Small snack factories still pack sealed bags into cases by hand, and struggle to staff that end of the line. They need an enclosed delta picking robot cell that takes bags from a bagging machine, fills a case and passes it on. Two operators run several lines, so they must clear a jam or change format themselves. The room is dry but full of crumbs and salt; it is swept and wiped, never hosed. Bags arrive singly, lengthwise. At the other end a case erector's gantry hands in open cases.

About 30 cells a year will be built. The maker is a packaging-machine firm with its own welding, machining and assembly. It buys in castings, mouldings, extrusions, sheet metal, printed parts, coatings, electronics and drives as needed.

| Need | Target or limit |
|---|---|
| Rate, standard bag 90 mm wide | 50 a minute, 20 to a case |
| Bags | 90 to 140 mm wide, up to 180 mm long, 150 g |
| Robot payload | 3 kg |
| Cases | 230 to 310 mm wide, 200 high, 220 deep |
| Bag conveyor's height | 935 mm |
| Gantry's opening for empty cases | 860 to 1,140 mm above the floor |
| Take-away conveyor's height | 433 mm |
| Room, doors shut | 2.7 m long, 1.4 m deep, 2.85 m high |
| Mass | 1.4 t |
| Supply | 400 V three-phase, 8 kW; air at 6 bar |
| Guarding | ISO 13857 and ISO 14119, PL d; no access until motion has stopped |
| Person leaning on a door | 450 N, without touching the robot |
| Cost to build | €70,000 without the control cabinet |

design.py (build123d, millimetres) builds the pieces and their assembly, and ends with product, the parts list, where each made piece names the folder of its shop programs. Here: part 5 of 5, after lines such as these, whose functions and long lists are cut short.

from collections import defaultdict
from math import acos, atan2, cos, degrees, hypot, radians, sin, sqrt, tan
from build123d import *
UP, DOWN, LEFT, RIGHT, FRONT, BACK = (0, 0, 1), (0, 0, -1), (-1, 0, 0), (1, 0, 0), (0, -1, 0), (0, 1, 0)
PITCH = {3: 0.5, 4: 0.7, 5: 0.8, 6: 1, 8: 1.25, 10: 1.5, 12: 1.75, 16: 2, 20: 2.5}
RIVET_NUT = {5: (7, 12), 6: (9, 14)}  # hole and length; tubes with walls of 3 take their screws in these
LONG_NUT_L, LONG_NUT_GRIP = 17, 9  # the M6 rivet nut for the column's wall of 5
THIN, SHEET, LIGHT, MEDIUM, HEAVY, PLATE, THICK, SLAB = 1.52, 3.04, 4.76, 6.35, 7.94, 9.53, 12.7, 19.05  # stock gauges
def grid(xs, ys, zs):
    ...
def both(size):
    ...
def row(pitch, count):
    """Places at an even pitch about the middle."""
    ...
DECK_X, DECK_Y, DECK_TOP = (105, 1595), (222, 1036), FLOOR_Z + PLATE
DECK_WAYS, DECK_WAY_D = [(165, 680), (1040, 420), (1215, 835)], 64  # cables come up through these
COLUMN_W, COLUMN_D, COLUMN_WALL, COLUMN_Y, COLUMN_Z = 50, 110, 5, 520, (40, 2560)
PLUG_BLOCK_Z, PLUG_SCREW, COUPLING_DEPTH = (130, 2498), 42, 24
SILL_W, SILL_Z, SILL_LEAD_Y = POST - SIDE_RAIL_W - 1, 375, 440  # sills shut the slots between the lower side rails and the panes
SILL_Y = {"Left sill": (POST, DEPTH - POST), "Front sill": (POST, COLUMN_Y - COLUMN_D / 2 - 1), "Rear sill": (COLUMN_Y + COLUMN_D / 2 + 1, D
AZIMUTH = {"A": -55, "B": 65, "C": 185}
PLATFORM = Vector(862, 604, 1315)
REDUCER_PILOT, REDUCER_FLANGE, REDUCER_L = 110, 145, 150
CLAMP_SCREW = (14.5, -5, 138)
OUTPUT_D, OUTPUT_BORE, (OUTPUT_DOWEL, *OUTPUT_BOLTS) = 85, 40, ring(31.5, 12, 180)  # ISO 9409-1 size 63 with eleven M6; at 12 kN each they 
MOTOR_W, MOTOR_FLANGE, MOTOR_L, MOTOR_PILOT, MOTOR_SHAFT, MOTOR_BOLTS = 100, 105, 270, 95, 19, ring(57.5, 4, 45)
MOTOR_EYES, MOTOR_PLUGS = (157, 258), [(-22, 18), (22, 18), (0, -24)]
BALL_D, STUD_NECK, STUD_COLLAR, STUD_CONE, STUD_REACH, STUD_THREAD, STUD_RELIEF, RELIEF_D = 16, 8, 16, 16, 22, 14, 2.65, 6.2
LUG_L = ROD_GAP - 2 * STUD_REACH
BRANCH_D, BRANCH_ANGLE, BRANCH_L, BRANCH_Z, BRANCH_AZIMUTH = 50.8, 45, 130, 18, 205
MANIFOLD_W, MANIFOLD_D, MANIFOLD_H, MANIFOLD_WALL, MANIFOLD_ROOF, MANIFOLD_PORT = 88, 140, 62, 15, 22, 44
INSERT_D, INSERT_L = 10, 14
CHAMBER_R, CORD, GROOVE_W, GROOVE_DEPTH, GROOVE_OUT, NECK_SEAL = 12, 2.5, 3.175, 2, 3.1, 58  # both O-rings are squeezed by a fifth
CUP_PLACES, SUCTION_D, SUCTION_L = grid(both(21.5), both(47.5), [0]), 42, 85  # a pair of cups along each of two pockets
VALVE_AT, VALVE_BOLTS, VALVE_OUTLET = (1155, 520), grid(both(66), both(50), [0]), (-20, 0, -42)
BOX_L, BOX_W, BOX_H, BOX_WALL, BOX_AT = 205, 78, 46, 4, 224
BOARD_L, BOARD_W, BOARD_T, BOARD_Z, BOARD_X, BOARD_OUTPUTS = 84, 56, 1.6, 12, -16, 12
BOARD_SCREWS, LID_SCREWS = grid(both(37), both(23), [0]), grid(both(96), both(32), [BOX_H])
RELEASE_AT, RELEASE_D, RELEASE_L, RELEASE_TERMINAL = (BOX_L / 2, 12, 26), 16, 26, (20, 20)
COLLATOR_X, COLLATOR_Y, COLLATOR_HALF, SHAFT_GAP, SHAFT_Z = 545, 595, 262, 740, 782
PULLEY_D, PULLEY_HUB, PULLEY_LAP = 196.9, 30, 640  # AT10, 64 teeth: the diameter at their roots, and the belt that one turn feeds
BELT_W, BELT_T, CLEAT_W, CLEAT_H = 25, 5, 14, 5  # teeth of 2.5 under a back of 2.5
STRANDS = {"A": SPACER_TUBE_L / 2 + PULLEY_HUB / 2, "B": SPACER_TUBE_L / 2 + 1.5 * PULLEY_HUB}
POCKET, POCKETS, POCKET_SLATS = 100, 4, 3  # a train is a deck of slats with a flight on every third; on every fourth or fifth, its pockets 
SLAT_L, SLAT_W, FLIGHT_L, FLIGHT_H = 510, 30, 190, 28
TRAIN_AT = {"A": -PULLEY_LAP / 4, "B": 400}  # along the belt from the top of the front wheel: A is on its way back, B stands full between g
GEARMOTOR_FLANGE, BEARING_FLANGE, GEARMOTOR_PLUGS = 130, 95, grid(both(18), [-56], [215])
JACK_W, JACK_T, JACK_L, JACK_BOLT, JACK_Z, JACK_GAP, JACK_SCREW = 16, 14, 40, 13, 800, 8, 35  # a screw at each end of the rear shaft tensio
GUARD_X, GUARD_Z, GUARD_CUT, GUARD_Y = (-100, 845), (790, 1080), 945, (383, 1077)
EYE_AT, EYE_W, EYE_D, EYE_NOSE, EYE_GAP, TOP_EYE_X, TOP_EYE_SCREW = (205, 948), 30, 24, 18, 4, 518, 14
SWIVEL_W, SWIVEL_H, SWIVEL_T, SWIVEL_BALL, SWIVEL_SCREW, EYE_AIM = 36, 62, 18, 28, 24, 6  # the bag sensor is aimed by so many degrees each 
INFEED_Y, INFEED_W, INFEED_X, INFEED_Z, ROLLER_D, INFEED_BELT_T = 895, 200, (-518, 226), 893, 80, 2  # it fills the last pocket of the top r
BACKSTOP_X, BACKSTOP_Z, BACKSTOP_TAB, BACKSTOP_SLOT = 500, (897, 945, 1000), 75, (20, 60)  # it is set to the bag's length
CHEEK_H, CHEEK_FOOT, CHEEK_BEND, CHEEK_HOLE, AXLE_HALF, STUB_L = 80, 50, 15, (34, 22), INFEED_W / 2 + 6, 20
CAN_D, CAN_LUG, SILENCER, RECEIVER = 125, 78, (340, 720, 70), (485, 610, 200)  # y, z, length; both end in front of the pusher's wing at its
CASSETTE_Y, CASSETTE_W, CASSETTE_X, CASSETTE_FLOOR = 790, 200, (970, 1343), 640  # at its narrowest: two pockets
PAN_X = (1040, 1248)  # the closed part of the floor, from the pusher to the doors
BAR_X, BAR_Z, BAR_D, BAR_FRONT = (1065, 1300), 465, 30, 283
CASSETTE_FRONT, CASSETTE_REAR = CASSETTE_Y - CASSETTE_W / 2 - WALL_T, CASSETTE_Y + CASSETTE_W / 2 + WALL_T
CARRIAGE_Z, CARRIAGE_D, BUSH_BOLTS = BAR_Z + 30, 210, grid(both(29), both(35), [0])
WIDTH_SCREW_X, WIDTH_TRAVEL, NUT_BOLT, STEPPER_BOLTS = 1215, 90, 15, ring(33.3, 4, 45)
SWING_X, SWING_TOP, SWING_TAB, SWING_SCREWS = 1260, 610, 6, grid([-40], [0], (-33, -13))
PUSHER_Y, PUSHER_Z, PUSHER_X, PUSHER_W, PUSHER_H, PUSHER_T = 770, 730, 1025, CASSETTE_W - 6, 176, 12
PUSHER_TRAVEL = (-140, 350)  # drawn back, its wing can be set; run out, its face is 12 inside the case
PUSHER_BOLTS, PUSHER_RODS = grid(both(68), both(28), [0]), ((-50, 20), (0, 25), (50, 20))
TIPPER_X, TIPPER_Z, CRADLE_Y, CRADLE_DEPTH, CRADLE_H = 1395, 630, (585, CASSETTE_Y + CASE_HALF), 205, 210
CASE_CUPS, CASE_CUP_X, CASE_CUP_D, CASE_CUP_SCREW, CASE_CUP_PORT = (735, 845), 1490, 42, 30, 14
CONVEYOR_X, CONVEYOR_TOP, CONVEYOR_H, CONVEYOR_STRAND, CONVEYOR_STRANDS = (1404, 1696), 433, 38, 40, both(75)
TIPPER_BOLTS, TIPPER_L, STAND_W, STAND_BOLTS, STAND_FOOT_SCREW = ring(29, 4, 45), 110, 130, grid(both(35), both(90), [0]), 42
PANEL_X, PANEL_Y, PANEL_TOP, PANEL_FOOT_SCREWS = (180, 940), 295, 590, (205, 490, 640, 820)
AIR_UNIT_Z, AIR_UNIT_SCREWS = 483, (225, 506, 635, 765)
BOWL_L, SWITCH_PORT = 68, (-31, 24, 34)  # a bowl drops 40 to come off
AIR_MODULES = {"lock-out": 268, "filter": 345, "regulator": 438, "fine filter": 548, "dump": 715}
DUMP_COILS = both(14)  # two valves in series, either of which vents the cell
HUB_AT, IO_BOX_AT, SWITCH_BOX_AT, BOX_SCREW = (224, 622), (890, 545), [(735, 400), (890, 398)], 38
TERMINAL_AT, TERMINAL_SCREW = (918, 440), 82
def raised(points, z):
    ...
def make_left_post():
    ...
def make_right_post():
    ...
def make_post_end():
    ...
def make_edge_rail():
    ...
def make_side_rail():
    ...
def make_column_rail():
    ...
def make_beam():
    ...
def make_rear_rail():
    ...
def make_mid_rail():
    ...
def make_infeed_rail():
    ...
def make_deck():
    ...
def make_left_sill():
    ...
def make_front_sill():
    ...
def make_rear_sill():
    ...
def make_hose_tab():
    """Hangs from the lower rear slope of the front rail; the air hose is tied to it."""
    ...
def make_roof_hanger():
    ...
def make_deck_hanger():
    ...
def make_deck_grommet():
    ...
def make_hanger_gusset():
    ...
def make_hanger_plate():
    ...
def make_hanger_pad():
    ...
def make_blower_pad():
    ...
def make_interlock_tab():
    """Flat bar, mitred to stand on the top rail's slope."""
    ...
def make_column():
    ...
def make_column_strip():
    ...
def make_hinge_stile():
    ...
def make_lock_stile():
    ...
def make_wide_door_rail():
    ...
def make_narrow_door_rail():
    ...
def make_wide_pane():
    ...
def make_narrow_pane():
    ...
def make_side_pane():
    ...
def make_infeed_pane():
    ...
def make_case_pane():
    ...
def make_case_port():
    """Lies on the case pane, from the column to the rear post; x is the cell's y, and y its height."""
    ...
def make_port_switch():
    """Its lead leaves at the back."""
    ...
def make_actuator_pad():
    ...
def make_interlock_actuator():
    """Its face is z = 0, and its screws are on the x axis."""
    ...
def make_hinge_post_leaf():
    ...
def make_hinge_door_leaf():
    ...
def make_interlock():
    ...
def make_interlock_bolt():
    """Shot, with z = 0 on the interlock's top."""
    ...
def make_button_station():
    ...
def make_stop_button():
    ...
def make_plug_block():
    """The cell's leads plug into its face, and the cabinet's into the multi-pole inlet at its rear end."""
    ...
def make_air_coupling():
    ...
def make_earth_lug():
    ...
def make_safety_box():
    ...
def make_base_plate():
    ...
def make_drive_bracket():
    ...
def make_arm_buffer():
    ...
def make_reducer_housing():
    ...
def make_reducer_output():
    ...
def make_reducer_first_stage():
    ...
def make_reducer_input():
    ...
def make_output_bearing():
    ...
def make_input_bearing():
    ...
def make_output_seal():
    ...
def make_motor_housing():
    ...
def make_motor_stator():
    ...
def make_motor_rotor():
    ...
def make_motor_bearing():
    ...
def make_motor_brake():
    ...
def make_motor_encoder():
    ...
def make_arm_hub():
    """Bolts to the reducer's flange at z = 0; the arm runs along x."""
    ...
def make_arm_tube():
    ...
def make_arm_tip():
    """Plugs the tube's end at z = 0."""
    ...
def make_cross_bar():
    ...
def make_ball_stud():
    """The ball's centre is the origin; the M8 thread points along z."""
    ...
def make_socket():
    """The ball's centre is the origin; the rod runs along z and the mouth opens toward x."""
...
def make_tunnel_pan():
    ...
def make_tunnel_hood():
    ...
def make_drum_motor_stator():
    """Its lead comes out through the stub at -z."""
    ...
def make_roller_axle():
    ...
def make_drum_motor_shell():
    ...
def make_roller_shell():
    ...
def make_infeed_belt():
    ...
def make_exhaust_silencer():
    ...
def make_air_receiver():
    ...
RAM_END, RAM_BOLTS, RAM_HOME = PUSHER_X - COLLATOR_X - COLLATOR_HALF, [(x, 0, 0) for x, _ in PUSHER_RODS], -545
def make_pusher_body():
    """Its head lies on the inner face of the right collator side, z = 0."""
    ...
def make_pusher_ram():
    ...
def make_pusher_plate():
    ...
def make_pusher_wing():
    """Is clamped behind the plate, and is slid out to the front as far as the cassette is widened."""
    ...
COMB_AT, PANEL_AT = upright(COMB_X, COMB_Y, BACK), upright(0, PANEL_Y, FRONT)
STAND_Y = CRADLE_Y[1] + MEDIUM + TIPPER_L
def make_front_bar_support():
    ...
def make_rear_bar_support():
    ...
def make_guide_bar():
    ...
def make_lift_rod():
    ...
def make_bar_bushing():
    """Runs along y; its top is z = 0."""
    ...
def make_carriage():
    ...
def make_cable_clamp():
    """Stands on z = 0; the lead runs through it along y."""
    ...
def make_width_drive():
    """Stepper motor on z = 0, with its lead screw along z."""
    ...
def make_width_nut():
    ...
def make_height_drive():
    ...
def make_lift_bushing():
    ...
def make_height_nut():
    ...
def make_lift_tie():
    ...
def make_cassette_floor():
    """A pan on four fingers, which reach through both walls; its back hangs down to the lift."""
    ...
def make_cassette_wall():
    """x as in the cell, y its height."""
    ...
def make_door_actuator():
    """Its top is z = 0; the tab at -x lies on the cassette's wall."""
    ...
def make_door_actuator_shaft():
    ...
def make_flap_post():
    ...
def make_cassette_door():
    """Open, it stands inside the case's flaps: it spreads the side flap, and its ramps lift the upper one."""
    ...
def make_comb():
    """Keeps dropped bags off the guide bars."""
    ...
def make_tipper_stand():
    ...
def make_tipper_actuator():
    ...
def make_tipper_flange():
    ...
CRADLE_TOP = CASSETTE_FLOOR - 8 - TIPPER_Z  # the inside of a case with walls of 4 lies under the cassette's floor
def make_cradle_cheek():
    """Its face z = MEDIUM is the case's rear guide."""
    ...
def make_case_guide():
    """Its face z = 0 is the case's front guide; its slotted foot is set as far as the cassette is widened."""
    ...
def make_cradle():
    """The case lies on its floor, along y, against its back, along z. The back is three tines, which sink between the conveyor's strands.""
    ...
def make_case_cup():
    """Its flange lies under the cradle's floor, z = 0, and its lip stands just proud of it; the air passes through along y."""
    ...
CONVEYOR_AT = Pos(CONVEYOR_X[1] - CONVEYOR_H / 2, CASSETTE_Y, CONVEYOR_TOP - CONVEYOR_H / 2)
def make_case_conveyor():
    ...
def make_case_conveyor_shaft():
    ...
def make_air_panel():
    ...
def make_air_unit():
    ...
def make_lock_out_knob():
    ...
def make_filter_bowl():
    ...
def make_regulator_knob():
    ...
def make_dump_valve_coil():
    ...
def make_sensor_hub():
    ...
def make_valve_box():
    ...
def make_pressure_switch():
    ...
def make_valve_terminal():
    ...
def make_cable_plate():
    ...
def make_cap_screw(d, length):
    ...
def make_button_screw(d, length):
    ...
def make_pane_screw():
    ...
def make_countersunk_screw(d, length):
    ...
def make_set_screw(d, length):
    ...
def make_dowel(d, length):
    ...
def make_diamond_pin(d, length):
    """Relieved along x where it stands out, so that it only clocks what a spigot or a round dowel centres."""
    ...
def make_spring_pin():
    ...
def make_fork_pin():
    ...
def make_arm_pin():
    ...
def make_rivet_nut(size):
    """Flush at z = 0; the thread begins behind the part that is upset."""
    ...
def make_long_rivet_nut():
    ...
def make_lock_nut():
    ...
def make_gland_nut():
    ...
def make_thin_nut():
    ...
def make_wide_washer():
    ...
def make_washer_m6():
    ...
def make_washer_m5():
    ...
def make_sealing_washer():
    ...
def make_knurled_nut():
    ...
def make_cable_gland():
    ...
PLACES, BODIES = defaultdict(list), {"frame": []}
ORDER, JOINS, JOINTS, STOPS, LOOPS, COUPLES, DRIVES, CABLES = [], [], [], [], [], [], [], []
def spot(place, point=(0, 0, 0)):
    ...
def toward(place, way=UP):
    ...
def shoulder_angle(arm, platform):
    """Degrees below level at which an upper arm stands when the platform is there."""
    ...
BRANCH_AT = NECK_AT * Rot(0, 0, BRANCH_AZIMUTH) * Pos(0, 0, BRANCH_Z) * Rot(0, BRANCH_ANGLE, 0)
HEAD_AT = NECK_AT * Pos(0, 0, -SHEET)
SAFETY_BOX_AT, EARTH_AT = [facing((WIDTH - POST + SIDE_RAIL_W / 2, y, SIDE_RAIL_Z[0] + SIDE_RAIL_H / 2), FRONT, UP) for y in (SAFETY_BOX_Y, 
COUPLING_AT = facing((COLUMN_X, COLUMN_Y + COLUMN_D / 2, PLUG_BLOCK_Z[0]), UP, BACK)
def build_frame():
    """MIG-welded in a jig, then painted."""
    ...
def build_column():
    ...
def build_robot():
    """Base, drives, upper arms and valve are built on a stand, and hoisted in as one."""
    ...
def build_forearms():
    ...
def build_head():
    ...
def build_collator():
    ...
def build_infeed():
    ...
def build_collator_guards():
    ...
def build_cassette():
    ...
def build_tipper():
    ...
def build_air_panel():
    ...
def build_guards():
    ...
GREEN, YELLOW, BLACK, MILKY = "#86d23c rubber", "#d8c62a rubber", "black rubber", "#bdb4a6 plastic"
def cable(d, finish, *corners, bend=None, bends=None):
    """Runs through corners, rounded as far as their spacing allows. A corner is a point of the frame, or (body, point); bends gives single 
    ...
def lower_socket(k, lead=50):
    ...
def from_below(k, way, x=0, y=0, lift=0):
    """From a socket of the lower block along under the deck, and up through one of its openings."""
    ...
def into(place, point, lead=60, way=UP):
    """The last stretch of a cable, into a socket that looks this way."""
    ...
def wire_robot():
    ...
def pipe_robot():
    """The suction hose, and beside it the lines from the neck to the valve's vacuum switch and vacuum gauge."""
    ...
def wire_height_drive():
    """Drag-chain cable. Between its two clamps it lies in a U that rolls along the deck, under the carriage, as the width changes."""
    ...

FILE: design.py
def wire_machine():
    hub = lambda k: into(PANEL_AT, (HUB_AT[0] + row(19, 3)[k % 3], HUB_AT[1] + both(11)[k // 3] - DECK_TOP, LIGHT + 38), 50)
    left, right = both(31)
    box = lambda side, y, z, lead=45: into(Location(), (IO_BOX_AT[0] + side, y, z), lead, (side / 31, 0, 0))
    gear = lambda y, k, lead: into(SIDE_AT[-1] * Pos(side_points(-1, [y], [SHAFT_Z], HEAVY)[0]), GEARMOTOR_PLUGS[k], lead, FRONT)
    cable(11, GREEN, *from_below(2, 0, 8, -16), (150, 540, 405), (145, 205, 405), (15, 200, 440), (15, 200, 590), *gear(SHAFT_Y[0], 1, 70), bend=60)
    cable(8, GREEN, *from_below(10, 0, -12, -12)[:-1], (153, 668, 420), (130, 560, 420), (130, 222, 420), (30, 222, 455), (25, 230, 590), *gear(SHAFT_Y[0], 0, 70), bend=60)
    cable(11, GREEN, *from_below(4, 0, 8, 18), *gear(SHAFT_Y[1], 1, 230), bend=60)
    cable(8, GREEN, *from_below(12, 0, -12, 16), (40, 850, 470), *gear(SHAFT_Y[1], 0, 240), bend=50)
    cable(11, GREEN, *from_below(3, 0, -8, 2), *into(Location(), (COLLATOR_X + COLLATOR_HALF - 730, PUSHER_Y, PUSHER_Z - 38), 150, DOWN), bend=60)
    cable(7, BLACK, *from_below(14, 2)[:-1], (*DECK_WAYS[2], BAR_Z - 28.5))
    wire_height_drive()
    cable(8, GREEN, *from_below(1, 1, -12, -10), (960, 340, 495), *box(right, 260, 560, 70), bend=50)
    cable(5, GREEN, *lower_socket(8, 45), (1525, SILL_LEAD_Y, 160), (1682, SILL_LEAD_Y, 165), (1682, SILL_LEAD_Y, 480), *into(SAFETY_BOX_AT, (0, 0, 75), 75), bend=40)
    cable(4, "green-yellow rubber", *lower_socket(0, 45), (1525, SILL_LEAD_Y, 125), (1666, SILL_LEAD_Y, 130), (1666, SILL_LEAD_Y, 425), *into(EARTH_AT, (24, 0, 3.5), 50, RIGHT), bend=20)
    cable(5, BLACK, *from_below(15, 2, 18, -14)[:-1], (1233, 821, 385), (1300, 790, 420), (1420, CASSETTE_Y, 412), *into(CONVEYOR_AT, (-CONVEYOR_H, 0, -4), 60, LEFT), bend=20)
    cable(6, BLACK, *box(left, 275, 625)[::-1], (800, 275, 605), (420, 270, 600), (270, 205, 605), *hub(5), bend=25)
    cable(7, GREEN, *from_below(11, 0, 20, 0)[:-1], (185, 680, 440), (165, 540, 440), (160, 190, 440), (25, 175, 480), (15, 170, 680), (15, 330, 715), (15, 520, 740), (INFEED_X[1], 640, INFEED_Z),
          (INFEED_X[1], INFEED_Y - AXLE_HALF + STUB_L, INFEED_Z), bend=40)
    eye = (EYE_AT[0] - EYE_W / 2 - 14, GUARD_Y[0] - SHEET - SWIVEL_T - EYE_GAP - EYE_D / 2, EYE_AT[1])
    cable(5, YELLOW, ("bag sensor", eye), (110, *eye[1:]), (25, 350, 950), (25, 350, 860), (105, 345, 860), (105, 332, 945), (10, 330, 940), (8, 305, 690), (60, 290, 480), (160, 215, 480), (228, 210, 500), (224, 190, 560), *hub(1), bend=45)
    eye = (TOP_EYE_X - 45, GUARD_Y[0] - SHEET - 10, TOP_EYE_Z + 22)
    cable(5, YELLOW, eye, (445, eye[1], eye[2]), (415, 388, 1090), (385, 388, 1035), (315, 388, 1035), (285, 412, 1035), (240, 412, 1035),
          (190, 430, 690), (150, 280, 680), (150, 195, 640), *hub(3), bend=30)  # flat behind the guard, out of the head's way
    for k, x, lay in zip((5, 13), DUMP_COILS, (10, 0)):  # a lead to each channel of the dump valve, for its coil and its spool's sensor
        coil = into(Location(), (AIR_MODULES["dump"] + x, 258, AIR_UNIT_Z + 70), 45 + lay)
        cable(5, BLACK, *from_below(k, 1, 3 - lay, 20, 22 - 4 * lay), (1035 - lay, 370, 425), (1040, 345, 475 + 1.5 * lay), (1000, 165 - lay, 540 + lay), (850, 185 - lay, 598 + lay), *coil, bend=25)
    cable(5, GREEN, *into(Location(), (SWITCH_BOX_AT[0][0] + 31, 235, 375), 35, RIGHT)[::-1], *box(left, 220, 470, 35))
    cable(5, YELLOW, *from_below(6, 1, 10, -16, -30), (1030, 355, 420), (956, 352, 425), (956, 235, 425), (SWITCH_BOX_AT[1][0] + 31, 235, 425), bend=25)
    cable(7, BLACK, *box(right, 235, 510, 75)[::-1], (985, 300, 520), (1000, 380, 470), *into(Location(), (TERMINAL_AT[0] + 33, 430, 362), 50, RIGHT))


def pipe_machine():
    (x, y), line, top = TERMINAL_AT, PANEL_Y - LIGHT - 34, DECK_TOP + 95
    cans = COLLATOR_X + COLLATOR_HALF + HEAVY + CAN_D / 2 + 6
    cable(20, BLACK, *into(COUPLING_AT, (0, 0, COUPLING_DEPTH), 340)[::-1], (1390, 930, 130), (1380, 420, 130), (1380, 215, 175), (1200, 205, 185), (1020, 200, 112), (850, 200, 122), (770, 225, 205), (150, 230, 195), (150, 230, 300),
          (150, 170, 360), (130, line, AIR_UNIT_Z), (222, line, AIR_UNIT_Z), bend=130)
    cable(10, BLACK, (762, line, AIR_UNIT_Z), (826, line, AIR_UNIT_Z), (826, 235, 605), (826, 312, 608), *into(Location(), (cans, RECEIVER[0] - RECEIVER[2] / 2 - 8, RECEIVER[1]), 30, FRONT), bend=35)
    cable(10, BLACK, *into(Location(), (cans, RECEIVER[0] + RECEIVER[2] / 2, RECEIVER[1]), 55, BACK)[::-1], (x + 20, 610, 480), *into(Location(), (x + 20, y + 75, 362), 70, BACK), bend=40)
    cable(10, BLACK, (x + 33, y - 55, 362), (x + 95, y - 55, 362), (1020, 360, 520), (990, 250, SILENCER[1]), *into(Location(), (cans, SILENCER[0] - SILENCER[2] / 2 - 8, SILENCER[1]), 50, FRONT), bend=40)
    supply, vented = [into(PANEL_AT * Pos(u, v - DECK_TOP, LIGHT), Vector(SWITCH_PORT) + Vector(LEFT) * 8, 45, LEFT) for u, v in SWITCH_BOX_AT]  # before and behind the dump valve
    cable(6, BLACK, (supply[0][0], line, AIR_UNIT_Z - 13), *supply, bend=30)
    cable(6, BLACK, (754, line - 13, AIR_UNIT_Z), (754, line - 60, AIR_UNIT_Z), (800, line - 55, 422), *vented, bend=25)
    cups = [("tipper", (CASE_CUP_X, v + u, TIPPER_Z + CRADLE_TOP - LIGHT - CASE_CUP_PORT)) for v in CASE_CUPS for u in (-10, 10, 45)]
    cable(6, BLACK, cups[1], cups[3])
    cable(6, BLACK, *into(Location(), (x, y + row(23, 6)[2], top), 65)[::-1], (952, 500, 475), (1010, 570, 385), (1200, 740, 385), (1365, 870, 385), (1365, 875, 520), ("tipper", (1420, 890, 575)), cups[5], cups[4], bend=30)
    for u, d in ((-9, 6), (0, 4), (9, 6)):  # to each actuator two air lines, and between them the lead of its position sensors
        valve = [into(Location(), (x + u, y + v, top), 45 - u)[::-1] for v in row(23, 6)[3:]]
        front = into(Location(), (SWING_X + u, CASSETTE_FRONT - SWING_TAB / 2 - 20, SWING_TOP - 60), 70 + u, FRONT)
        rear = into(Location(), (SWING_X + u, CASSETTE_REAR + SWING_TAB / 2 + 20, SWING_TOP - 60), 65 + u, BACK)
        loop = [(1185 + u, 450, 775 - u), (1320, 495, 715 - u), (1405 - u, 510 - u, 630), (1330, 540 - u, 550)]
        cable(d, BLACK, *valve[0], (985 + u, 450, 470 - u), (1000 + u, 475, 375 + u), (1110, 460, 375 + u), (1185 + u, 335, 375 + u), *[("cassette width", p) for p in (*loop, *front)], bend=60)
        cable(d, BLACK, *valve[1], (985 + u, 490, 470 - u), (990 + u, 560, 360), (945 + u, 660, 360), (945 + u, 988 - u, 360), (SWING_X + u, 988 + u, 360), *rear, bend=35)
        cable(d, BLACK, *valve[2], (965 + u, 545, 462 - u), (975 + u, 600, 372), (1320 + u, 770, 360), (TIPPER_X + 3 * u, 850, 360), *into(Location(), (TIPPER_X + 3 * u, STAND_Y - 80, TIPPER_Z - 130), 135, DOWN), bend=35)


def made(material, finish, **more):
    return {"material": material, "finish": finish, **more}


def bought(name, finish=None, material=None, grams=None, threads=None):
    words = {"bought": name, "finish": finish, "material": material, "grams": grams, "threads": threads}
    return {word: value for word, value in words.items() if value}


def thread(d, depth, points, way=UP, male=False, pitch=None):
    return [{"male": male, "d": d, "pitch": pitch or PITCH[d], "from": list(p), "to": list(Vector(p) + Vector(way) * depth)} for p in points]

def pieces():
    steel, stainless, aluminium, acetal = "mild steel S235", "stainless steel 304", "aluminium 6061-T6", "acetal (POM)"
    grey, dark, white, black, red = "#8d9394 paint", "#5c6168 paint", "white plastic", "black plastic", "#d8301c plastic"
    reducer = "planetary reducer 25:1, two stages, flange output ISO 9409-1 size 63 with 11 x M6 on taper roller bearings, 3 arcmin"
    motor = "servo motor 400 V 1.5 kW 5 N m 4500 rpm with brake 24 V 6 N m and multi-turn absolute encoder"
    gear_motor = "servo gear motor 400 V 750 W, planetary gearbox 10:1, hollow output 25, with multi-turn absolute encoder"
    idler, bearing = "flanged idler pulley AT10 64 teeth on ball bearings, bore 25", "sealed flange ball bearing 25 in an F205 housing, with clamp collar and spacer ring"
    drum_motor, roller = "crowned drum motor 80 x 200, 24 V 85 W, with encoder, hollow M16 stubs", "conveyor roller 80 x 200 on ball bearings"
    belt, conveyor = "toothed belt 25 AT10 2120, polyurethane, with 13 cleats and a clip joint", "twin-strand belt conveyor 190 x 292, with gear motor 24 V 30 W and end sensor"
    pusher = "guided belt slide, stroke 490, with servo motor 400 V 400 W and multi-turn absolute encoder"
    width = "lead screw actuator Tr12x3, 520 long, with stepper motor 48 V 100 W and multi-turn absolute encoder"
    height = "lead screw actuator Tr12x3, 335 long, with stepper motor 48 V 100 W and multi-turn absolute encoder"
    swing, tipper = "rotary air actuator 90 deg, 2.5 N m at 6 bar, with position sensors", "rack-and-pinion air actuator 90 deg, 70 N m at 6 bar, with shock absorbers, flow controls and position sensors"
    air, hinge, station = "air service unit G1/2 with lock-out, filters, regulator and monitored two-channel dump valve 24 V with soft start", "guard door hinge 66 x 70", "button station with emergency stop, entry request and reset"
    swivel = "ball swivel bracket for M18 sensors, with locking screw"
    interlock = "guard-locking interlock ISO 14119, PL d, locking force 2000 N, spring to lock, solenoid 24 V 7 W to unlock, two channels, with door and bolt position sensors and auxiliary release"
    table = {
        **{name: made(steel, grey) for name in (
            "Left post", "Right post", "Post end", "Edge rail", "Side rail", "Column rail", "Beam", "Rear rail", "Mid rail", "Infeed rail", "Deck", "Deck hanger", "Roof hanger", "Hose tab", "Hanger gusset", "Hanger plate", "Hanger pad", "Blower pad",
            "Interlock tab", "Hinge stile", "Lock stile", "Wide door rail", "Narrow door rail", "Actuator pad", "Left collator side", "Right collator side", "Front bar support", "Rear bar support",
            "Carriage", "Tipper stand", "Cable plate", *SILL_Y)},
        "Air panel": made(steel, dark),
        **{name: made(stainless, "stainless steel") for name in (
            "Column strip", "Neck tube", "Neck branch", "Neck cap", "Neck flange", "Front shaft", "Rear shaft", "Slat", "Spacer tube", "Flight", "Collator bed", "Collator guard",
            "Guide lever", "Slider bed", "Tunnel pan", "Tunnel hood", "Case guide", "Cassette floor", "Flap post", "Cassette door", "Comb", "Cradle", "Cradle cheek", "Backstop", "Lane guide", "Transfer plate")},
        **{name: made(aluminium, "aluminium") for name in ("Base plate", "Arm hub", "Arm tip", "Port plate", "Head cheek", "Valve shelf", "Shelf spacer", "Tie bar", "Guard post", "Lift tie", "Jack block", "Pusher wing",
                                                           "Socket", "Case port")},
        "Infeed cheek": made("aluminium 5052-H32", "aluminium"),
        "Column": made("aluminium 6063-T6", "aluminium"),
        "Drive bracket": made(aluminium, "#2a56b8 paint"),
        "Cross bar": made(aluminium, "aluminium", threads=[t for end in both(1) for t in thread(8, STUD_THREAD + 3, [(0, 0, end * LUG_L / 2)], (0, 0, -end))]),
        "Platform": made(aluminium, "aluminium", threads=[t for mouth, way in stud_seats() for t in thread(8, STUD_THREAD + 3, [mouth], way)]),
        "Ball stud": made("stainless steel 420", "polished stainless steel", threads=thread(8, STUD_THREAD - STUD_RELIEF, [(0, 0, STUD_REACH + STUD_RELIEF)], male=True)),
        **{name: made("hardened shaft steel", "chrome") for name in ("Guide bar", "Lift rod")},
        **{name: made("PC", "clear") for name in ("Wide pane", "Narrow pane", "Side pane", "Infeed pane", "Case pane", "Cassette wall")},
        **{name: made(acetal, white) for name in ("Socket cup", "Head skirt", "Infeed guide", "Pusher plate", "Wear strip")},
        "Manifold": made(acetal, black),
        "Spring fork": made("PA12", "#3f8fdc plastic"),
        **{name: made("PA12", black) for name in ("Arm saddle", "Rod saddle")},
        "Brake board": made("FR4", "green"),

        "Reducer housing": bought(reducer, "steel", "steel", 2300, thread(8, 16, raised(MOTOR_BOLTS, REDUCER_L), DOWN)),
        "Reducer output": bought(reducer, "steel", "steel", 1500, thread(6, 13, OUTPUT_BOLTS)),
        "Reducer first stage": bought(reducer, "steel", "steel", 550),
        "Reducer input": bought(reducer, "steel", "steel", 280, thread(5, 10, [(CLAMP_SCREW[0], 0.75, CLAMP_SCREW[2])], BACK)),
        "Output bearing": bought(reducer, "steel", "steel", 340),
        "Input bearing": bought(reducer, "steel", "steel", 65),
        "Output seal": bought(reducer, "black rubber", "rubber NBR", 20),
        "Motor housing": bought(motor, "#24262b paint", "aluminium", 2300, thread(5, 11, grid([MOTOR_W / 2], [0], MOTOR_EYES), LEFT)),
        "Motor stator": bought(motor, "copper", "steel", 2500),
        "Motor rotor": bought(motor, "steel", "steel", 1900),
        "Motor bearing": bought(motor, "steel", "steel", 105),
        "Motor brake": bought(motor, "blackened steel", "steel", 800),
        "Motor encoder": bought(motor, black, "aluminium", 150),
        "Arm buffer": bought("polyurethane buffer 30 x 50 on a steel sleeve 18 x 10.4", "#d9a520 plastic", "steel", 95),
        "Arm tube": bought("carbon fibre tube 50 x 46, cut to 268 and drilled in line", "#1d2230 plastic", "carbon fibre", 125),
        "Arm pin": bought("coiled spring pin ISO 8750 5x10", "stainless steel", "stainless steel", 1),
        "Forearm spring": bought("extension spring DIN 2097 with two loops, wire 2.5, outer 18, 9 coils, free length 47, fitted 57, initial tension 48 N", "stainless steel", "stainless spring steel 301", 20),
        "Fork pin": bought("coiled spring pin ISO 8750 5x28", "stainless steel", "stainless steel", 3),
        "Spring pin": bought("slotted spring pin ISO 8752 3x12", "stainless steel", "stainless steel", 0.4),
        "Forearm rod": bought("carbon fibre tube 16 x 14, cut to 664", black, "carbon fibre", 50),
        "Suction cup": bought("bellows suction cup 42 with M12 nipple and a flow valve that shuts if it is open to the air", "#b3201c rubber", "silicone", 40, thread(12, 6, [(0, 0, 0)], male=True)),
        "Threaded insert": bought("threaded insert M6, outside M10 x 14", "stainless steel", "stainless steel", 5, thread(INSERT_D, INSERT_L, [(0, 0, 0)], DOWN, True) + thread(6, INSERT_L, [(0, 0, 0)], DOWN)),
        "Index plunger": bought("sprung index plunger M6, pin 4", "stainless steel", "stainless steel", 12, thread(6, 3, [(0, 0, 0)], DOWN, True)),
        "Vacuum valve": bought("rotary vacuum valve DN50 with relief valve, vacuum switch and gauge, 24 V 8 W", "stainless steel", "aluminium", 4800, thread(6, 14, VALVE_BOLTS)),
        "Blower": bought("two-stage side-channel blower 400 V 1.6 kW, 280 mbar, with inverter, filter and thermal cut-out", "#3a3d40 paint", "aluminium", 24000),
        "Brake box": bought("die-cast enclosure 205 x 78 x 52, IP65", "#c5d0dc paint", "aluminium", 380,
                            thread(4, 12, LID_SCREWS, DOWN) + thread(3, 7, [(x + BOARD_X, y, BOARD_Z) for x, y, _ in BOARD_SCREWS], DOWN) + [t for p, way in BOX_GLANDS for t in thread(12, BOX_WALL, [p], -Vector(way), pitch=1.5)]
                            + thread(RELEASE_D, BOX_WALL, [RELEASE_AT], LEFT, pitch=1)),
        "Release button": bought("sealed push button M16, momentary, with a guard ring, 24 V 5 A", "stainless steel", "stainless steel", 18, thread(RELEASE_D, 8, [(0, 0, 0)], DOWN, True, 1)),
        "Brake box lid": bought("enclosure lid 205 x 78 with gasket", "#c5d0dc paint", "aluminium", 150),
        "Gear motor": bought(gear_motor, "#2c2d36 paint", "aluminium", 5600),
        "Gear motor output": bought(gear_motor, "steel", "steel", 600),
        "Drive pulley": bought("flanged toothed pulley AT10 64 teeth, bore 25 with keyway", "aluminium", "aluminium", 1300),
        "Idler pulley": bought(idler, "aluminium", "aluminium", 1150),
        "Idler race": bought(idler, "steel", "steel", 180),
        **{f"{strand} pocket belt": bought(f"{belt}, {strand.lower()} strand", "black rubber", "TPU", 400, [t for p in slat_places(train) for t in thread(5, CLEAT_H + 2, [p.position], toward(p, DOWN))])
           for train, strand in zip(STRANDS, ("Inner", "Outer"))},
        "Key": bought("parallel key DIN 6885 A 8x7x28", "steel", "stainless steel", 11),
        "Flange bearing": bought(bearing, black, "cast iron", 620),
        "Flange bearing race": bought(bearing, "steel", "steel", 190),
        "Drum motor stator": bought(drum_motor, "steel", "steel", 2900, [t for end in both(1) for t in thread(16, STUB_L, [(0, 0, end * AXLE_HALF)], (0, 0, end), True)]),
        "Drum motor shell": bought(drum_motor, "stainless steel", "stainless steel", 1300),
        "Roller axle": bought(roller, "steel", "steel", 750, [t for end in both(1) for t in thread(8, 15, [(0, 0, end * AXLE_HALF)], (0, 0, -end))]),
        "Roller shell": bought(roller, "stainless steel", "stainless steel", 1250),
        "Infeed belt": bought("elastic flat belt 196 x 1680, food grade, fitted with 4% of stretch", "black rubber", "TPU", 790),
        "Lever knob": bought("knob 36 with M6 stud", red, "PA6", 20, thread(6, 6, [(0, 0, 0)], DOWN, True)),
        "Bag sensor": bought("laser photo eye 24 V with background suppression, M18 nose and M12 plug", "#3c4a9c plastic", "ABS", 45, thread(EYE_NOSE, SWIVEL_T + 2, [(0, 0, 1 - SWIVEL_T / 2)], male=True, pitch=1)),
        "Sensor swivel": bought(swivel, "#4a4c4a plastic", "PA6", 30),
        "Swivel ball": bought(swivel, black, "PA6", 5, thread(EYE_NOSE, SWIVEL_T - 2, [(0, 0, 1 - SWIVEL_T / 2)], pitch=1)),
        "Height sensor": bought("height sensor 24 V with M12 plug", "#4a4c4a plastic", "ABS", 90),
        "Exhaust silencer": bought("reclassifying exhaust silencer G1/2", black, "PA6", 600),
        "Air receiver": bought("air receiver 2 l, 16 bar", "#7f8898 paint", "steel", 1900),
        "Pusher body": bought(pusher, "aluminium", "aluminium", 11000, thread(6, 16, PUSHER_BOLTS, DOWN)),
        "Pusher ram": bought(pusher, "chrome", "steel", 4200, thread(6, 14, raised(RAM_BOLTS, RAM_END), DOWN)),
        "Bar bushing": bought("linear ball bushing 30 in a housing", "aluminium", "aluminium", 950, thread(6, 16, BUSH_BOLTS, DOWN)),
        "Lift bushing": bought("linear ball bushing 20 in a housing", "#8e9cb8 paint", "aluminium", 380),
        "Width drive": bought(width, "steel", "steel", 1700, thread(5, 12, STEPPER_BOLTS)),
        "Width nut": bought(width, "bronze", "bronze", 300, thread(5, 12, grid(both(NUT_BOLT), [0], [0]), DOWN)),
        "Height drive": bought(height, "aluminium", "steel", 1100),
        "Height nut": bought(height, "aluminium", "bronze", 250),
        "Door actuator": bought(swing, "aluminium", "aluminium", 300),
        "Door actuator shaft": bought(swing, "steel", "steel", 120),
        "Tipper actuator": bought(tipper, "aluminium", "aluminium", 6500, thread(8, 18, raised(STAND_BOLTS, -TIPPER_L))),
        "Tipper flange": bought(tipper, "steel", "steel", 1900, thread(6, 12, TIPPER_BOLTS, DOWN)),
        "Case cup": bought("flat suction cup 42 on a flanged holder, with two ports for tube 6 and a plug", "black rubber", "aluminium", 70),
        "Case conveyor": bought(conveyor, "aluminium", "aluminium", 4200),
        "Case conveyor shaft": bought(conveyor, "steel", "steel", 300),
        "Air unit": bought(air, "#b9b9b4 paint", "aluminium", 3200),
        "Lock out knob": bought(air, red, "PA6", 60),
        "Dump valve coil": bought(air, red, "PA6", 150),
        "Regulator knob": bought(air, black, "PA6", 50),
        "Filter bowl": bought(air, white, "PA6", 60),
        "Sensor hub": bought("sensor hub 24 V with six M12 sockets", black, "PA6", 180),
        "Valve box": bought("fieldbus input and output box 24 V", "#8f979e paint", "aluminium", 1100),
        "Pressure switch": bought("pressure switch 24 V with a push-in port for tube 6", white, "ABS", 260),
        "Valve terminal": bought("valve terminal 24 V with five 5/2 valves, a vacuum ejector with its switch, and six sensor inputs", "#2c2d30 plastic", "aluminium", 1200),
        "Plug block": bought("power inlet: connector box 400 V 32 A with a multi-pole inlet and 16 keyed sockets, M23 and M12", "#9aa0a4 paint", "aluminium", 1600),
        "Earth lug": bought("earth ring lug M6, 6 mm2, with toothed face", "tin", "copper", 3),
        "Air coupling": bought("air inlet block with quick coupling G1/2", "aluminium", "aluminium", 180),
        "Push in fitting": bought("push-in fitting M5 for tube 6", "nickel", "brass", 6, thread(5, 4, [(0, 0, 0)], DOWN, True)),
        "Safety box": bought("safety input box 24 V, two channels, for the guards of the adjoining machines", "#d9b83c plastic", "ABS", 120),
        "Interlock": bought(interlock, red, "PA6", 320),
        "Interlock bolt": bought(interlock, "steel", "steel", 15),
        "Interlock actuator": bought("coded tongue actuator for 2000 N, of the guard interlock's maker", red, "steel", 200),
        "Port switch": bought("coded safety switch 24 V, two channels", red, "PA6", 60),
        "Button station": bought(station, "#d9b83c plastic", "ABS", 320),
        "Stop button": bought(station, red, "ABS", 25),
        "Hinge post leaf": bought(hinge, "black paint", "zinc", 130),
        "Hinge door leaf": bought(hinge, "black paint", "zinc", 160),
        "Pane screw": bought("flanged button screw M6x20, stainless", "stainless steel", "stainless steel", 6, thread(6, 20, [(0, 0, 0)], DOWN, True)),
        "Diamond pin 6x16": bought("relieved locating pin 6 x 16", "steel", "steel", 3),
        "Diamond pin 8x24": bought("relieved locating pin 8 x 24", "steel", "steel", 8),
        **{f"Rivet nut M{size}": bought(f"knurled rivet nut M{size} with flush head, grip 0.5 to 3", "stainless steel", "stainless steel", {5: 1.5, 6: 3.5}[size], thread(size, length - size, [(0, 0, -size)], DOWN))
           for size, (_, length) in RIVET_NUT.items()},
        "Wide washer": bought("thick washer DIN 7349, 8.4 x 21 x 4", "stainless steel", "stainless steel", 9),
        "Washer M6": bought("ISO7089 M6", "stainless steel"),
        "Washer M5": bought("ISO7089 M5", "stainless steel"),
        "Hardened washer": bought("hardened captive washer ISO 10673 for M6, 12 x 1.6, 300 HV", "zinc steel", "steel", 1),
        "Long rivet nut M6": bought("knurled rivet nut M6 with flush head, grip 3 to 6", "stainless steel", "stainless steel", 4, thread(6, LONG_NUT_L - LONG_NUT_GRIP, [(0, 0, -LONG_NUT_GRIP)], DOWN)),
        "Sealing washer": bought("bonded sealing washer M5", "zinc steel", "steel", 0.4),
        "Thin nut": bought("ISO4035 M16", "stainless steel"),
        "Lock nut": bought("ISO7040 M5"),
        "Neck seal": bought(f"ORING {NECK_SEAL}x{CORD}", "black rubber", "rubber EPDM"),
        "Chamber seal": bought("O-ring 103 x 2.5, EPDM", "black rubber", "rubber EPDM", 2),
        "Hose cuff": bought("screw-on hose cuff 51 with worm-drive clamp", "#bdb4a6 plastic", "PVC", 55),
        "Deck grommet": bought("open grommet for hole 64, plate 10", "black rubber", "rubber EPDM", 14),
        "Cable clamp": bought("split cable clamp with rubber insert, for cable 7 and two M6", black, "PA6", 15),
        "Gland nut": bought("lock nut M12 x 1.5 for a cable gland", "nickel", "brass", 2, thread(12, 2.8, [(0, 0, 0)], pitch=1.5)),
        "Stud M6x30": bought("ISO4026 M6x30"),
        "Knurled nut": bought("DIN466 M6"),
        "Cable gland": bought("GLAND M12"),
    }
    standards = {"Cap screw": "ISO4762", "Button screw": "ISO7380", "Countersunk screw": "ISO10642", "Set screw": "ISO4026", "Dowel": "ISO2338"}
    for name in PLACES:
        kind, _, size = name.split(",")[0].rpartition(" ")
        if kind in standards:
            table[name] = bought(f"{standards[kind]} {size}", "blackened steel" if "12.9" in name else "stainless steel")
        elif "bought" not in table[name]:
            table[name]["folder"] = name.lower().replace(" ", "_")
    return table


def platform_at(x, y, z):
    """The shoulders' values that bring the platform there."""
    return {f"shoulder {arm}": round(shoulder_angle(arm, (x, y, z)) - shoulder_angle(arm, PLATFORM), 1) for arm in AZIMUTH}


def show():
    """Pick two bags from the full train, lay them in the cassette, push the stack into the case, tip it and run it out."""
    pick = (BACKSTOP_X - 75, SHAFT_Y[0] + TRAIN_AT["B"] - POCKET - (SLAT_W - SHEET) / 2)
    drop, doors, over, index = (sum(PAN_X) / 2, CASSETTE_Y - 10), ("front cassette door", "rear cassette door"), 1340, 360 * POCKET / PULLEY_LAP
    return [{"move": {"infeed": 1500, "pocket belt A": 10 * index, "cassette height": 60, "cassette width": 20, **platform_at(*pick, over)}, "seconds": 1},
            {"move": platform_at(*pick, 1250), "seconds": 0.3},
            {"move": platform_at(*pick, over), "seconds": 0.3},
            {"move": {"infeed": 2400, **platform_at(*drop, over)}, "seconds": 0.6},
            {"move": platform_at(*drop, 1130), "seconds": 0.4},
            {"move": {"cassette height": 36, "cassette width": 10, **platform_at(*drop, over)}, "seconds": 0.4},
            {"move": {"cassette height": 0, "cassette width": 0, "pocket belt B": 2 * index, **platform_at(*PLATFORM)}, "seconds": 0.6},
            {"move": dict.fromkeys(doors, 90), "seconds": 0.3},
            {"move": {"pusher": PUSHER_TRAVEL[1]}, "seconds": 0.7},
            {"move": {"pusher": 0}, "seconds": 0.7},
            {"move": dict.fromkeys(doors, 0), "seconds": 0.3},
            {"move": {"tipper": 90}, "seconds": 1},
            {"move": {"case conveyor": 700}, "seconds": 0.4}]


def copies(piece, shape):
    return [place * shape for place in PLACES[piece]]


if __name__ == "__main__":
    for build in (build_frame, build_column, build_robot, build_collator, build_infeed, build_collator_guards, build_air_panel, build_cassette, build_tipper, build_forearms, build_head, build_guards,
                  wire_robot, pipe_robot, wire_machine, pipe_machine):
        build()

    assembly = Compound(children=[
        *copies("Left post", make_left_post()),  # Left post
        *copies("Post end", make_post_end()),  # Post end
        *copies("Right post", make_right_post()),  # Right post
        *copies("Side rail", make_side_rail()),  # Side rail
        *copies("Mid rail", make_mid_rail()),  # Mid rail
        *copies("Infeed rail", make_infeed_rail()),  # Infeed rail
        *copies("Column rail", make_column_rail()),  # Column rail
        *copies("Left sill", make_left_sill()),  # Left sill
        *copies("Front sill", make_front_sill()),  # Front sill
        *copies("Rear sill", make_rear_sill()),  # Rear sill
        *copies("Beam", make_beam()),  # Beam
        *copies("Deck", make_deck()),  # Deck
        *copies("Deck hanger", make_deck_hanger()),  # Deck hanger
        *copies("Roof hanger", make_roof_hanger()),  # Roof hanger
        *copies("Edge rail", make_edge_rail()),  # Edge rail
        *copies("Interlock tab", make_interlock_tab()),  # Interlock tab
        *copies("Rear rail", make_rear_rail()),  # Rear rail
        *copies("Hose tab", make_hose_tab()),  # Hose tab
        *copies("Hanger gusset", make_hanger_gusset()),  # Hanger gusset
        *copies("Hanger plate", make_hanger_plate()),  # Hanger plate
        *copies("Hanger pad", make_hanger_pad()),  # Hanger pad
        *copies("Blower pad", make_blower_pad()),  # Blower pad
        *copies("Column", make_column()),  # Column
        *copies("Column strip", make_column_strip()),  # Column strip
        *copies("Plug block", make_plug_block()),  # Plug block
        *copies("Air coupling", make_air_coupling()),  # Air coupling
        *copies("Safety box", make_safety_box()),  # Safety box
        *copies("Deck grommet", make_deck_grommet()),  # Deck grommet
        *copies("Earth lug", make_earth_lug()),  # Earth lug
        *copies("Base plate", make_base_plate()),  # Base plate
        *copies("Drive bracket", make_drive_bracket()),  # Drive bracket
        *copies("Reducer housing", make_reducer_housing()),  # Reducer housing
        *copies("Reducer output", make_reducer_output()),  # Reducer output
        *copies("Reducer first stage", make_reducer_first_stage()),  # Reducer first stage
        *copies("Reducer input", make_reducer_input()),  # Reducer input
        *copies("Output seal", make_output_seal()),  # Output seal
        *copies("Output bearing", make_output_bearing()),  # Output bearing
        *copies("Input bearing", make_input_bearing()),  # Input bearing
        *copies("Motor housing", make_motor_housing()),  # Motor housing
        *copies("Motor stator", make_motor_stator()),  # Motor stator
        *copies("Motor rotor", make_motor_rotor()),  # Motor rotor
        *copies("Motor bearing", make_motor_bearing()),  # Motor bearing
        *copies("Motor brake", make_motor_brake()),  # Motor brake
        *copies("Motor encoder", make_motor_encoder()),  # Motor encoder
        *copies("Arm buffer", make_arm_buffer()),  # Arm buffer
        *copies("Arm hub", make_arm_hub()),  # Arm hub
        *copies("Arm tube", make_arm_tube()),  # Arm tube
        *copies("Arm tip", make_arm_tip()),  # Arm tip
        *copies("Cross bar", make_cross_bar()),  # Cross bar
        *copies("Arm pin", make_arm_pin()),  # Arm pin
        *copies("Ball stud", make_ball_stud()),  # Ball stud
        *copies("Arm saddle", make_arm_saddle()),  # Arm saddle
        *copies("Shelf spacer", make_shelf_spacer()),  # Shelf spacer
        *copies("Valve shelf", make_valve_shelf()),  # Valve shelf
        *copies("Vacuum valve", make_vacuum_valve()),  # Vacuum valve
        *copies("Hose cuff", make_hose_cuff()),  # Hose cuff
        *copies("Brake box", make_brake_box()),  # Brake box
        *copies("Sealing washer", make_sealing_washer()),  # Sealing washer
        *copies("Cable gland", make_cable_gland()),  # Cable gland
        *copies("Release button", make_release_button()),  # Release button
        *copies("Brake board", make_brake_board()),  # Brake board
        *copies("Brake box lid", make_brake_box_lid()),  # Brake box lid
        *copies("Blower", make_blower()),  # Blower
        *copies("Left collator side", make_left_collator_side()),  # Left collator side
        *copies("Gear motor", make_gear_motor()),  # Gear motor
        *copies("Gear motor output", make_gear_motor_output()),  # Gear motor output
        *copies("Wide washer", make_wide_washer()),  # Wide washer
        *copies("Washer M6", make_washer_m6()),  # Washer M6
        *copies("Washer M5", make_washer_m5()),  # Washer M5
        *copies("Hardened washer", make_washer_m6()),  # Hardened washer
        *copies("Front shaft", make_front_shaft()),  # Front shaft
        *copies("Key", make_key()),  # Key
        *copies("Drive pulley", make_drive_pulley()),  # Drive pulley
        *copies("Idler pulley", make_idler_pulley()),  # Idler pulley
        *copies("Idler race", make_idler_race()),  # Idler race
        *copies("Rear shaft", make_rear_shaft()),  # Rear shaft
        *copies("Spacer tube", make_spacer_tube()),  # Spacer tube
        *copies("Cable plate", make_cable_plate()),  # Cable plate
        *copies("Collator bed", make_collator_bed()),  # Collator bed
        *copies("Wear strip", make_wear_strip()),  # Wear strip
        *copies("Inner pocket belt", make_inner_pocket_belt()),  # Inner pocket belt
        *copies("Outer pocket belt", make_outer_pocket_belt()),  # Outer pocket belt
        *copies("Slat", make_slat()),  # Slat
        *copies("Flight", make_flight()),  # Flight
        *copies("Tie bar", make_tie_bar()),  # Tie bar
        *copies("Pusher body", make_pusher_body()),  # Pusher body
        *copies("Pusher ram", make_pusher_ram()),  # Pusher ram
        *copies("Right collator side", make_right_collator_side()),  # Right collator side
        *copies("Flange bearing", make_flange_bearing()),  # Flange bearing
        *copies("Flange bearing race", make_flange_bearing_race()),  # Flange bearing race
        *copies("Jack block", make_jack_block()),  # Jack block
        *copies("Exhaust silencer", make_exhaust_silencer()),  # Exhaust silencer
        *copies("Air receiver", make_air_receiver()),  # Air receiver
        *copies("Pusher plate", make_pusher_plate()),  # Pusher plate
        *copies("Pusher wing", make_pusher_wing()),  # Pusher wing
        *copies("Transfer plate", make_transfer_plate()),  # Transfer plate
        *copies("Infeed cheek", make_infeed_cheek()),  # Infeed cheek
        *copies("Slider bed", make_slider_bed()),  # Slider bed
        *copies("Tunnel pan", make_tunnel_pan()),  # Tunnel pan
        *copies("Tunnel hood", make_tunnel_hood()),  # Tunnel hood
        *copies("Drum motor stator", make_drum_motor_stator()),  # Drum motor stator
        *copies("Drum motor shell", make_drum_motor_shell()),  # Drum motor shell
        *copies("Roller axle", make_roller_axle()),  # Roller axle
        *copies("Roller shell", make_roller_shell()),  # Roller shell
        *copies("Infeed belt", make_infeed_belt()),  # Infeed belt
        *copies("Thin nut", make_thin_nut()),  # Thin nut
        *copies("Lane guide", make_lane_guide()),  # Lane guide
        *copies("Guard post", make_guard_post()),  # Guard post
        *copies("Collator guard", make_collator_guard()),  # Collator guard
        *copies("Backstop", make_backstop()),  # Backstop
        *copies("Infeed guide", make_infeed_guide()),  # Infeed guide
        *copies("Guide lever", make_guide_lever()),  # Guide lever
        *copies("Lever knob", make_lever_knob()),  # Lever knob
        *copies("Bag sensor", make_bag_sensor()),  # Bag sensor
        *copies("Sensor swivel", make_sensor_swivel()),  # Sensor swivel
        *copies("Swivel ball", make_swivel_ball()),  # Swivel ball
        *copies("Lock nut", make_lock_nut()),  # Lock nut
        *copies("Height sensor", make_height_sensor()),  # Height sensor
        *copies("Air panel", make_air_panel()),  # Air panel
        *copies("Air unit", make_air_unit()),  # Air unit
        *copies("Lock out knob", make_lock_out_knob()),  # Lock out knob
        *copies("Dump valve coil", make_dump_valve_coil()),  # Dump valve coil
        *copies("Regulator knob", make_regulator_knob()),  # Regulator knob
        *copies("Filter bowl", make_filter_bowl()),  # Filter bowl
        *copies("Pressure switch", make_pressure_switch()),  # Pressure switch
        *copies("Sensor hub", make_sensor_hub()),  # Sensor hub
        *copies("Valve box", make_valve_box()),  # Valve box
        *copies("Valve terminal", make_valve_terminal()),  # Valve terminal
        *copies("Cable clamp", make_cable_clamp()),  # Cable clamp
        *copies("Front bar support", make_front_bar_support()),  # Front bar support
        *copies("Guide bar", make_guide_bar()),  # Guide bar
        *copies("Bar bushing", make_bar_bushing()),  # Bar bushing
        *copies("Rear bar support", make_rear_bar_support()),  # Rear bar support
        *copies("Width drive", make_width_drive()),  # Width drive
        *copies("Width nut", make_width_nut()),  # Width nut
        *copies("Carriage", make_carriage()),  # Carriage
        *copies("Lift rod", make_lift_rod()),  # Lift rod
        *copies("Cassette wall", make_cassette_wall()),  # Cassette wall
        *copies("Door actuator", make_door_actuator()),  # Door actuator
        *copies("Door actuator shaft", make_door_actuator_shaft()),  # Door actuator shaft
        *copies("Flap post", make_flap_post()),  # Flap post
        *copies("Cassette door", make_cassette_door()),  # Cassette door
        *copies("Height drive", make_height_drive()),  # Height drive
        *copies("Height nut", make_height_nut()),  # Height nut
        *copies("Lift bushing", make_lift_bushing()),  # Lift bushing
        *copies("Cassette floor", make_cassette_floor()),  # Cassette floor
        *copies("Lift tie", make_lift_tie()),  # Lift tie
        *copies("Comb", make_comb()),  # Comb
        *copies("Case conveyor", make_case_conveyor()),  # Case conveyor
        *copies("Case conveyor shaft", make_case_conveyor_shaft()),  # Case conveyor shaft
        *copies("Tipper stand", make_tipper_stand()),  # Tipper stand
        *copies("Tipper actuator", make_tipper_actuator()),  # Tipper actuator
        *copies("Tipper flange", make_tipper_flange()),  # Tipper flange
        *copies("Cradle cheek", make_cradle_cheek()),  # Cradle cheek
        *copies("Cradle", make_cradle()),  # Cradle
        *copies("Case cup", make_case_cup()),  # Case cup
        *copies("Case guide", make_case_guide()),  # Case guide
        *copies("Forearm rod", make_forearm_rod()),  # Forearm rod

        *copies("Socket", make_socket()),  # Socket
        *copies("Socket cup", make_socket_cup()),  # Socket cup
        *copies("Platform", make_platform()),  # Platform
        *copies("Forearm spring", make_forearm_spring()),  # Forearm spring
        *copies("Spring fork", make_spring_fork()),  # Spring fork
        *copies("Spring pin", make_spring_pin()),  # Spring pin
        *copies("Fork pin", make_fork_pin()),  # Fork pin
        *copies("Rod saddle", make_rod_saddle()),  # Rod saddle
        *copies("Neck tube", make_neck_tube()),  # Neck tube
        *copies("Neck branch", make_neck_branch()),  # Neck branch
        *copies("Neck cap", make_neck_cap()),  # Neck cap
        *copies("Neck flange", make_neck_flange()),  # Neck flange
        *copies("Index plunger", make_index_plunger()),  # Index plunger
        *copies("Push in fitting", make_push_in_fitting()),  # Push in fitting
        *copies("Manifold", make_manifold()),  # Manifold
        *copies("Threaded insert", make_threaded_insert()),  # Threaded insert
        *copies("Neck seal", make_neck_seal()),  # Neck seal
        *copies("Chamber seal", make_chamber_seal()),  # Chamber seal
        *copies("Port plate", make_port_plate()),  # Port plate
        *copies("Suction cup", make_suction_cup()),  # Suction cup
        *copies("Head skirt", make_head_skirt()),  # Head skirt
        *copies("Head cheek", make_head_cheek()),  # Head cheek
        *copies("Knurled nut", make_knurled_nut()),  # Knurled nut
        *copies("Interlock", make_interlock()),  # Interlock
        *copies("Interlock bolt", make_interlock_bolt()),  # Interlock bolt
        *copies("Rivet nut M5", make_rivet_nut(5)),  # Rivet nut M5
        *copies("Button station", make_button_station()),  # Button station
        *copies("Stop button", make_stop_button()),  # Stop button
        *copies("Infeed pane", make_infeed_pane()),  # Infeed pane
        *copies("Side pane", make_side_pane()),  # Side pane
        *copies("Case pane", make_case_pane()),  # Case pane
        *copies("Case port", make_case_port()),  # Case port
        *copies("Port switch", make_port_switch()),  # Port switch
        *copies("Long rivet nut M6", make_long_rivet_nut()),  # Long rivet nut M6
        *copies("Gland nut", make_gland_nut()),  # Gland nut
        *copies("Hinge stile", make_hinge_stile()),  # Hinge stile
        *copies("Wide door rail", make_wide_door_rail()),  # Wide door rail
        *copies("Lock stile", make_lock_stile()),  # Lock stile
        *copies("Actuator pad", make_actuator_pad()),  # Actuator pad
        *copies("Interlock actuator", make_interlock_actuator()),  # Interlock actuator
        *copies("Rivet nut M6", make_rivet_nut(6)),  # Rivet nut M6
        *copies("Wide pane", make_wide_pane()),  # Wide pane
        *copies("Hinge post leaf", make_hinge_post_leaf()),  # Hinge post leaf
        *copies("Hinge door leaf", make_hinge_door_leaf()),  # Hinge door leaf
        *copies("Narrow door rail", make_narrow_door_rail()),  # Narrow door rail
        *copies("Narrow pane", make_narrow_pane()),  # Narrow pane
        *copies("Button screw M3x6", make_button_screw(3, 6)),  # Button screw M3x6
        *copies("Button screw M4x12", make_button_screw(4, 12)),  # Button screw M4x12
        *copies("Button screw M5x8, thread lock", make_button_screw(5, 8)),  # Button screw M5x8, thread lock
        *copies("Button screw M5x12, thread lock", make_button_screw(5, 12)),  # Button screw M5x12, thread lock
        *copies("Button screw M6x12", make_button_screw(6, 12)),  # Button screw M6x12
        *copies("Button screw M6x16", make_button_screw(6, 16)),  # Button screw M6x16
        *copies("Button screw M6x20", make_button_screw(6, 20)),  # Button screw M6x20
        *copies("Cap screw M10x25", make_cap_screw(10, 25)),  # Cap screw M10x25
        *copies("Cap screw M10x35, thread lock", make_cap_screw(10, 35)),  # Cap screw M10x35, thread lock
        *copies("Cap screw M10x50, thread lock", make_cap_screw(10, 50)),  # Cap screw M10x50, thread lock
        *copies("Cap screw M10x70, 12.9, thread lock", make_cap_screw(10, 70)),  # Cap screw M10x70, 12.9, thread lock
        *copies("Cap screw M16x50, thread lock", make_cap_screw(16, 50)),  # Cap screw M16x50, thread lock
        *copies("Cap screw M4x16", make_cap_screw(4, 16)),  # Cap screw M4x16
        *copies("Cap screw M5x10", make_cap_screw(5, 10)),  # Cap screw M5x10
        *copies("Cap screw M5x12", make_cap_screw(5, 12)),  # Cap screw M5x12
        *copies("Cap screw M5x12, thread lock", make_cap_screw(5, 12)),  # Cap screw M5x12, thread lock
        *copies("Cap screw M5x16", make_cap_screw(5, 16)),  # Cap screw M5x16
        *copies("Cap screw M5x20", make_cap_screw(5, 20)),  # Cap screw M5x20
        *copies("Cap screw M5x20, thread lock", make_cap_screw(5, 20)),  # Cap screw M5x20, thread lock
        *copies("Cap screw M5x25", make_cap_screw(5, 25)),  # Cap screw M5x25
        *copies("Cap screw M5x25, thread lock", make_cap_screw(5, 25)),  # Cap screw M5x25, thread lock
        *copies("Cap screw M6x12", make_cap_screw(6, 12)),  # Cap screw M6x12
        *copies("Cap screw M6x16", make_cap_screw(6, 16)),  # Cap screw M6x16
        *copies("Cap screw M6x16, thread lock", make_cap_screw(6, 16)),  # Cap screw M6x16, thread lock
        *copies("Cap screw M6x20", make_cap_screw(6, 20)),  # Cap screw M6x20
        *copies("Cap screw M6x20, 12.9, thread lock", make_cap_screw(6, 20)),  # Cap screw M6x20, 12.9, thread lock
        *copies("Cap screw M6x30", make_cap_screw(6, 30)),  # Cap screw M6x30
        *copies("Cap screw M6x30, thread lock", make_cap_screw(6, 30)),  # Cap screw M6x30, thread lock
        *copies("Cap screw M6x35, thread lock", make_cap_screw(6, JACK_SCREW)),  # Cap screw M6x35, thread lock
        *copies("Cap screw M8x16", make_cap_screw(8, 16)),  # Cap screw M8x16
        *copies("Cap screw M8x20", make_cap_screw(8, 20)),  # Cap screw M8x20
        *copies("Cap screw M8x20, thread lock", make_cap_screw(8, 20)),  # Cap screw M8x20, thread lock
        *copies("Cap screw M8x25, thread lock", make_cap_screw(8, 25)),  # Cap screw M8x25, thread lock
        *copies("Cap screw M8x30, thread lock", make_cap_screw(8, 30)),  # Cap screw M8x30, thread lock
        *copies("Countersunk screw M6x16", make_countersunk_screw(6, 16)),  # Countersunk screw M6x16
        *copies("Countersunk screw M6x16, thread lock", make_countersunk_screw(6, 16)),  # Countersunk screw M6x16, thread lock
        *copies("Countersunk screw M6x20, thread lock", make_countersunk_screw(6, 20)),  # Countersunk screw M6x20, thread lock
        *copies("Countersunk screw M6x30", make_countersunk_screw(6, 30)),  # Countersunk screw M6x30
        *copies("Diamond pin 6x16", make_diamond_pin(6, 16)),  # Diamond pin 6x16
        *copies("Diamond pin 8x24", make_diamond_pin(8, 24)),  # Diamond pin 8x24
        *copies("Dowel 6x16", make_dowel(6, 16)),  # Dowel 6x16
        *copies("Dowel 8x24", make_dowel(8, 24)),  # Dowel 8x24
        *copies("Pane screw", make_pane_screw()),  # Pane screw
        *copies("Set screw M4x5, thread lock", make_set_screw(4, 5)),  # Set screw M4x5, thread lock
        *copies("Stud M6x30", make_set_screw(6, 30)),  # Stud M6x30
    ])

    product = {
        "name": "Delta robot case packer cell",
        "yearly": 30,
        "pieces": pieces(),
        "bodies": BODIES,
        "joins": JOINS,
        "joints": JOINTS,
        "stops": STOPS,
        "loops": LOOPS,
        "couples": COUPLES,
        "drives": DRIVES,
        "tools": [{"on": "Port plate-1", "at": spot(HEAD_AT, (0, 0, -MANIFOLD_H - MEDIUM)), "payload_kg": 3}],
        # The control cabinet stands apart, with the operator's panel and its stop button, the isolator, the 32 A fuses and a breaker for each rail; its leads end at the inlets of the two plug blocks on the column.
        # Each 400 V cable has its own earth core, and a wire of 6 mm2 earths the frame. The plugs on the cables' ends are not drawn
        # 400 V servo bus, 32 A: a drive each for shoulders A, B, C (12 A peak; 11 mm power and 8 mm encoder cable, upper block), pocket belts A, B (6 A, the same pair) and pusher (4 A, one 11 mm hybrid cable; lower block).
        # 400 V 3~, 4 A: blower, through a contactor and motor breaker (9 mm, upper block).
        # 48 V, 6 A: stepper drivers for cassette width and height, with their encoders (7 mm, lower block; the height drive's is a drag-chain cable, in a loop between two clamps). Their encoders and those of all servos are absolute, so no axis is homed.
        # 24 V, 16 A, through a contactor: a driver each for the drum motor and its encoder (7.2 A peak, 7 mm) and the case conveyor and its end sensor (2.5 A peak, 5 mm; lower block).
        # 24 V, 4 A, from the safety relay: the brake output of each shoulder's drive, which is on only while that drive holds torque, has a core of its own to the brake box (6 mm, five cores, upper block),
        # whose board passes it through a diode and a fuse to its own brake (0.7 A, 5 mm lead). The release button feeds the three through diodes from the service core, which the safety controller
        # powers only while the key switch is at "service" and no stop button is down, and only if that core drew no current as it came on. Vacuum valve (0.4 A, 5 mm).
        # 24 V, 4 A, and fieldbus: valve box (8 mm, lower block), and from it valve terminal, supply pressure switch and sensor hub; the valves' coils have a core of their own, through a contactor; on the hub both sensors;
        # on the terminal the position sensors of the cassette doors and the tipper (4 mm), and the vacuum switch that tells that a case is held.
        # Safety controller, two channels: door and bolt sensors of the four interlocks, the case port's switch and two stop buttons (5 mm, upper block), safety box, and the pressure switch behind the dump valve (5 mm, lower block);
        # a safety output and a spool sensor's input for each channel of the dump valve (0.1 A, 5 mm, lower block). An entry request, a stop button, a door or bolt that isn't shut, or the erector's guard off its port has the drives brake under power (stop category 1),
        # and after 0.2 s takes the torque off all of them, drops the three contactors and the brakes, and vents the air. No check valve lies behind the dump valve: receiver, doors and tipper all vent, and the cradle sinks onto its shock absorber.
        # 24 V, 2 A, from the safety controller: an unlock output for each interlock's solenoid (0.3 A, in that interlock's 5 mm lead of eight cores). The springs keep the doors locked without power.
        # It unlocks only after an entry request at a button station, once the servo drives report safe standstill with their torque off, both spools report open, and the pressure has been under 0.3 bar for 3 s.
        # No drive gets torque until all four doors are shut, all four bolts are shot, and reset is pressed.
        "cables": CABLES,
        "order": ORDER,
        "show": show(),
        "spec": {"grams": 1000000,
                 "size": [None, None, COLUMN_Z[1]], "volts": 400, "watts": 8000,
                 "flows": [{"of": "air", "bar": 0.28, "in": spot(HEAD_AT * Pos(CUP_PLACES[0]), (0, 0, -MANIFOLD_H - MEDIUM - SUCTION_L + 10)), "out": spot(BRANCH_AT, (0, 0, BRANCH_L - 10)), "bore": 6}]},
    }
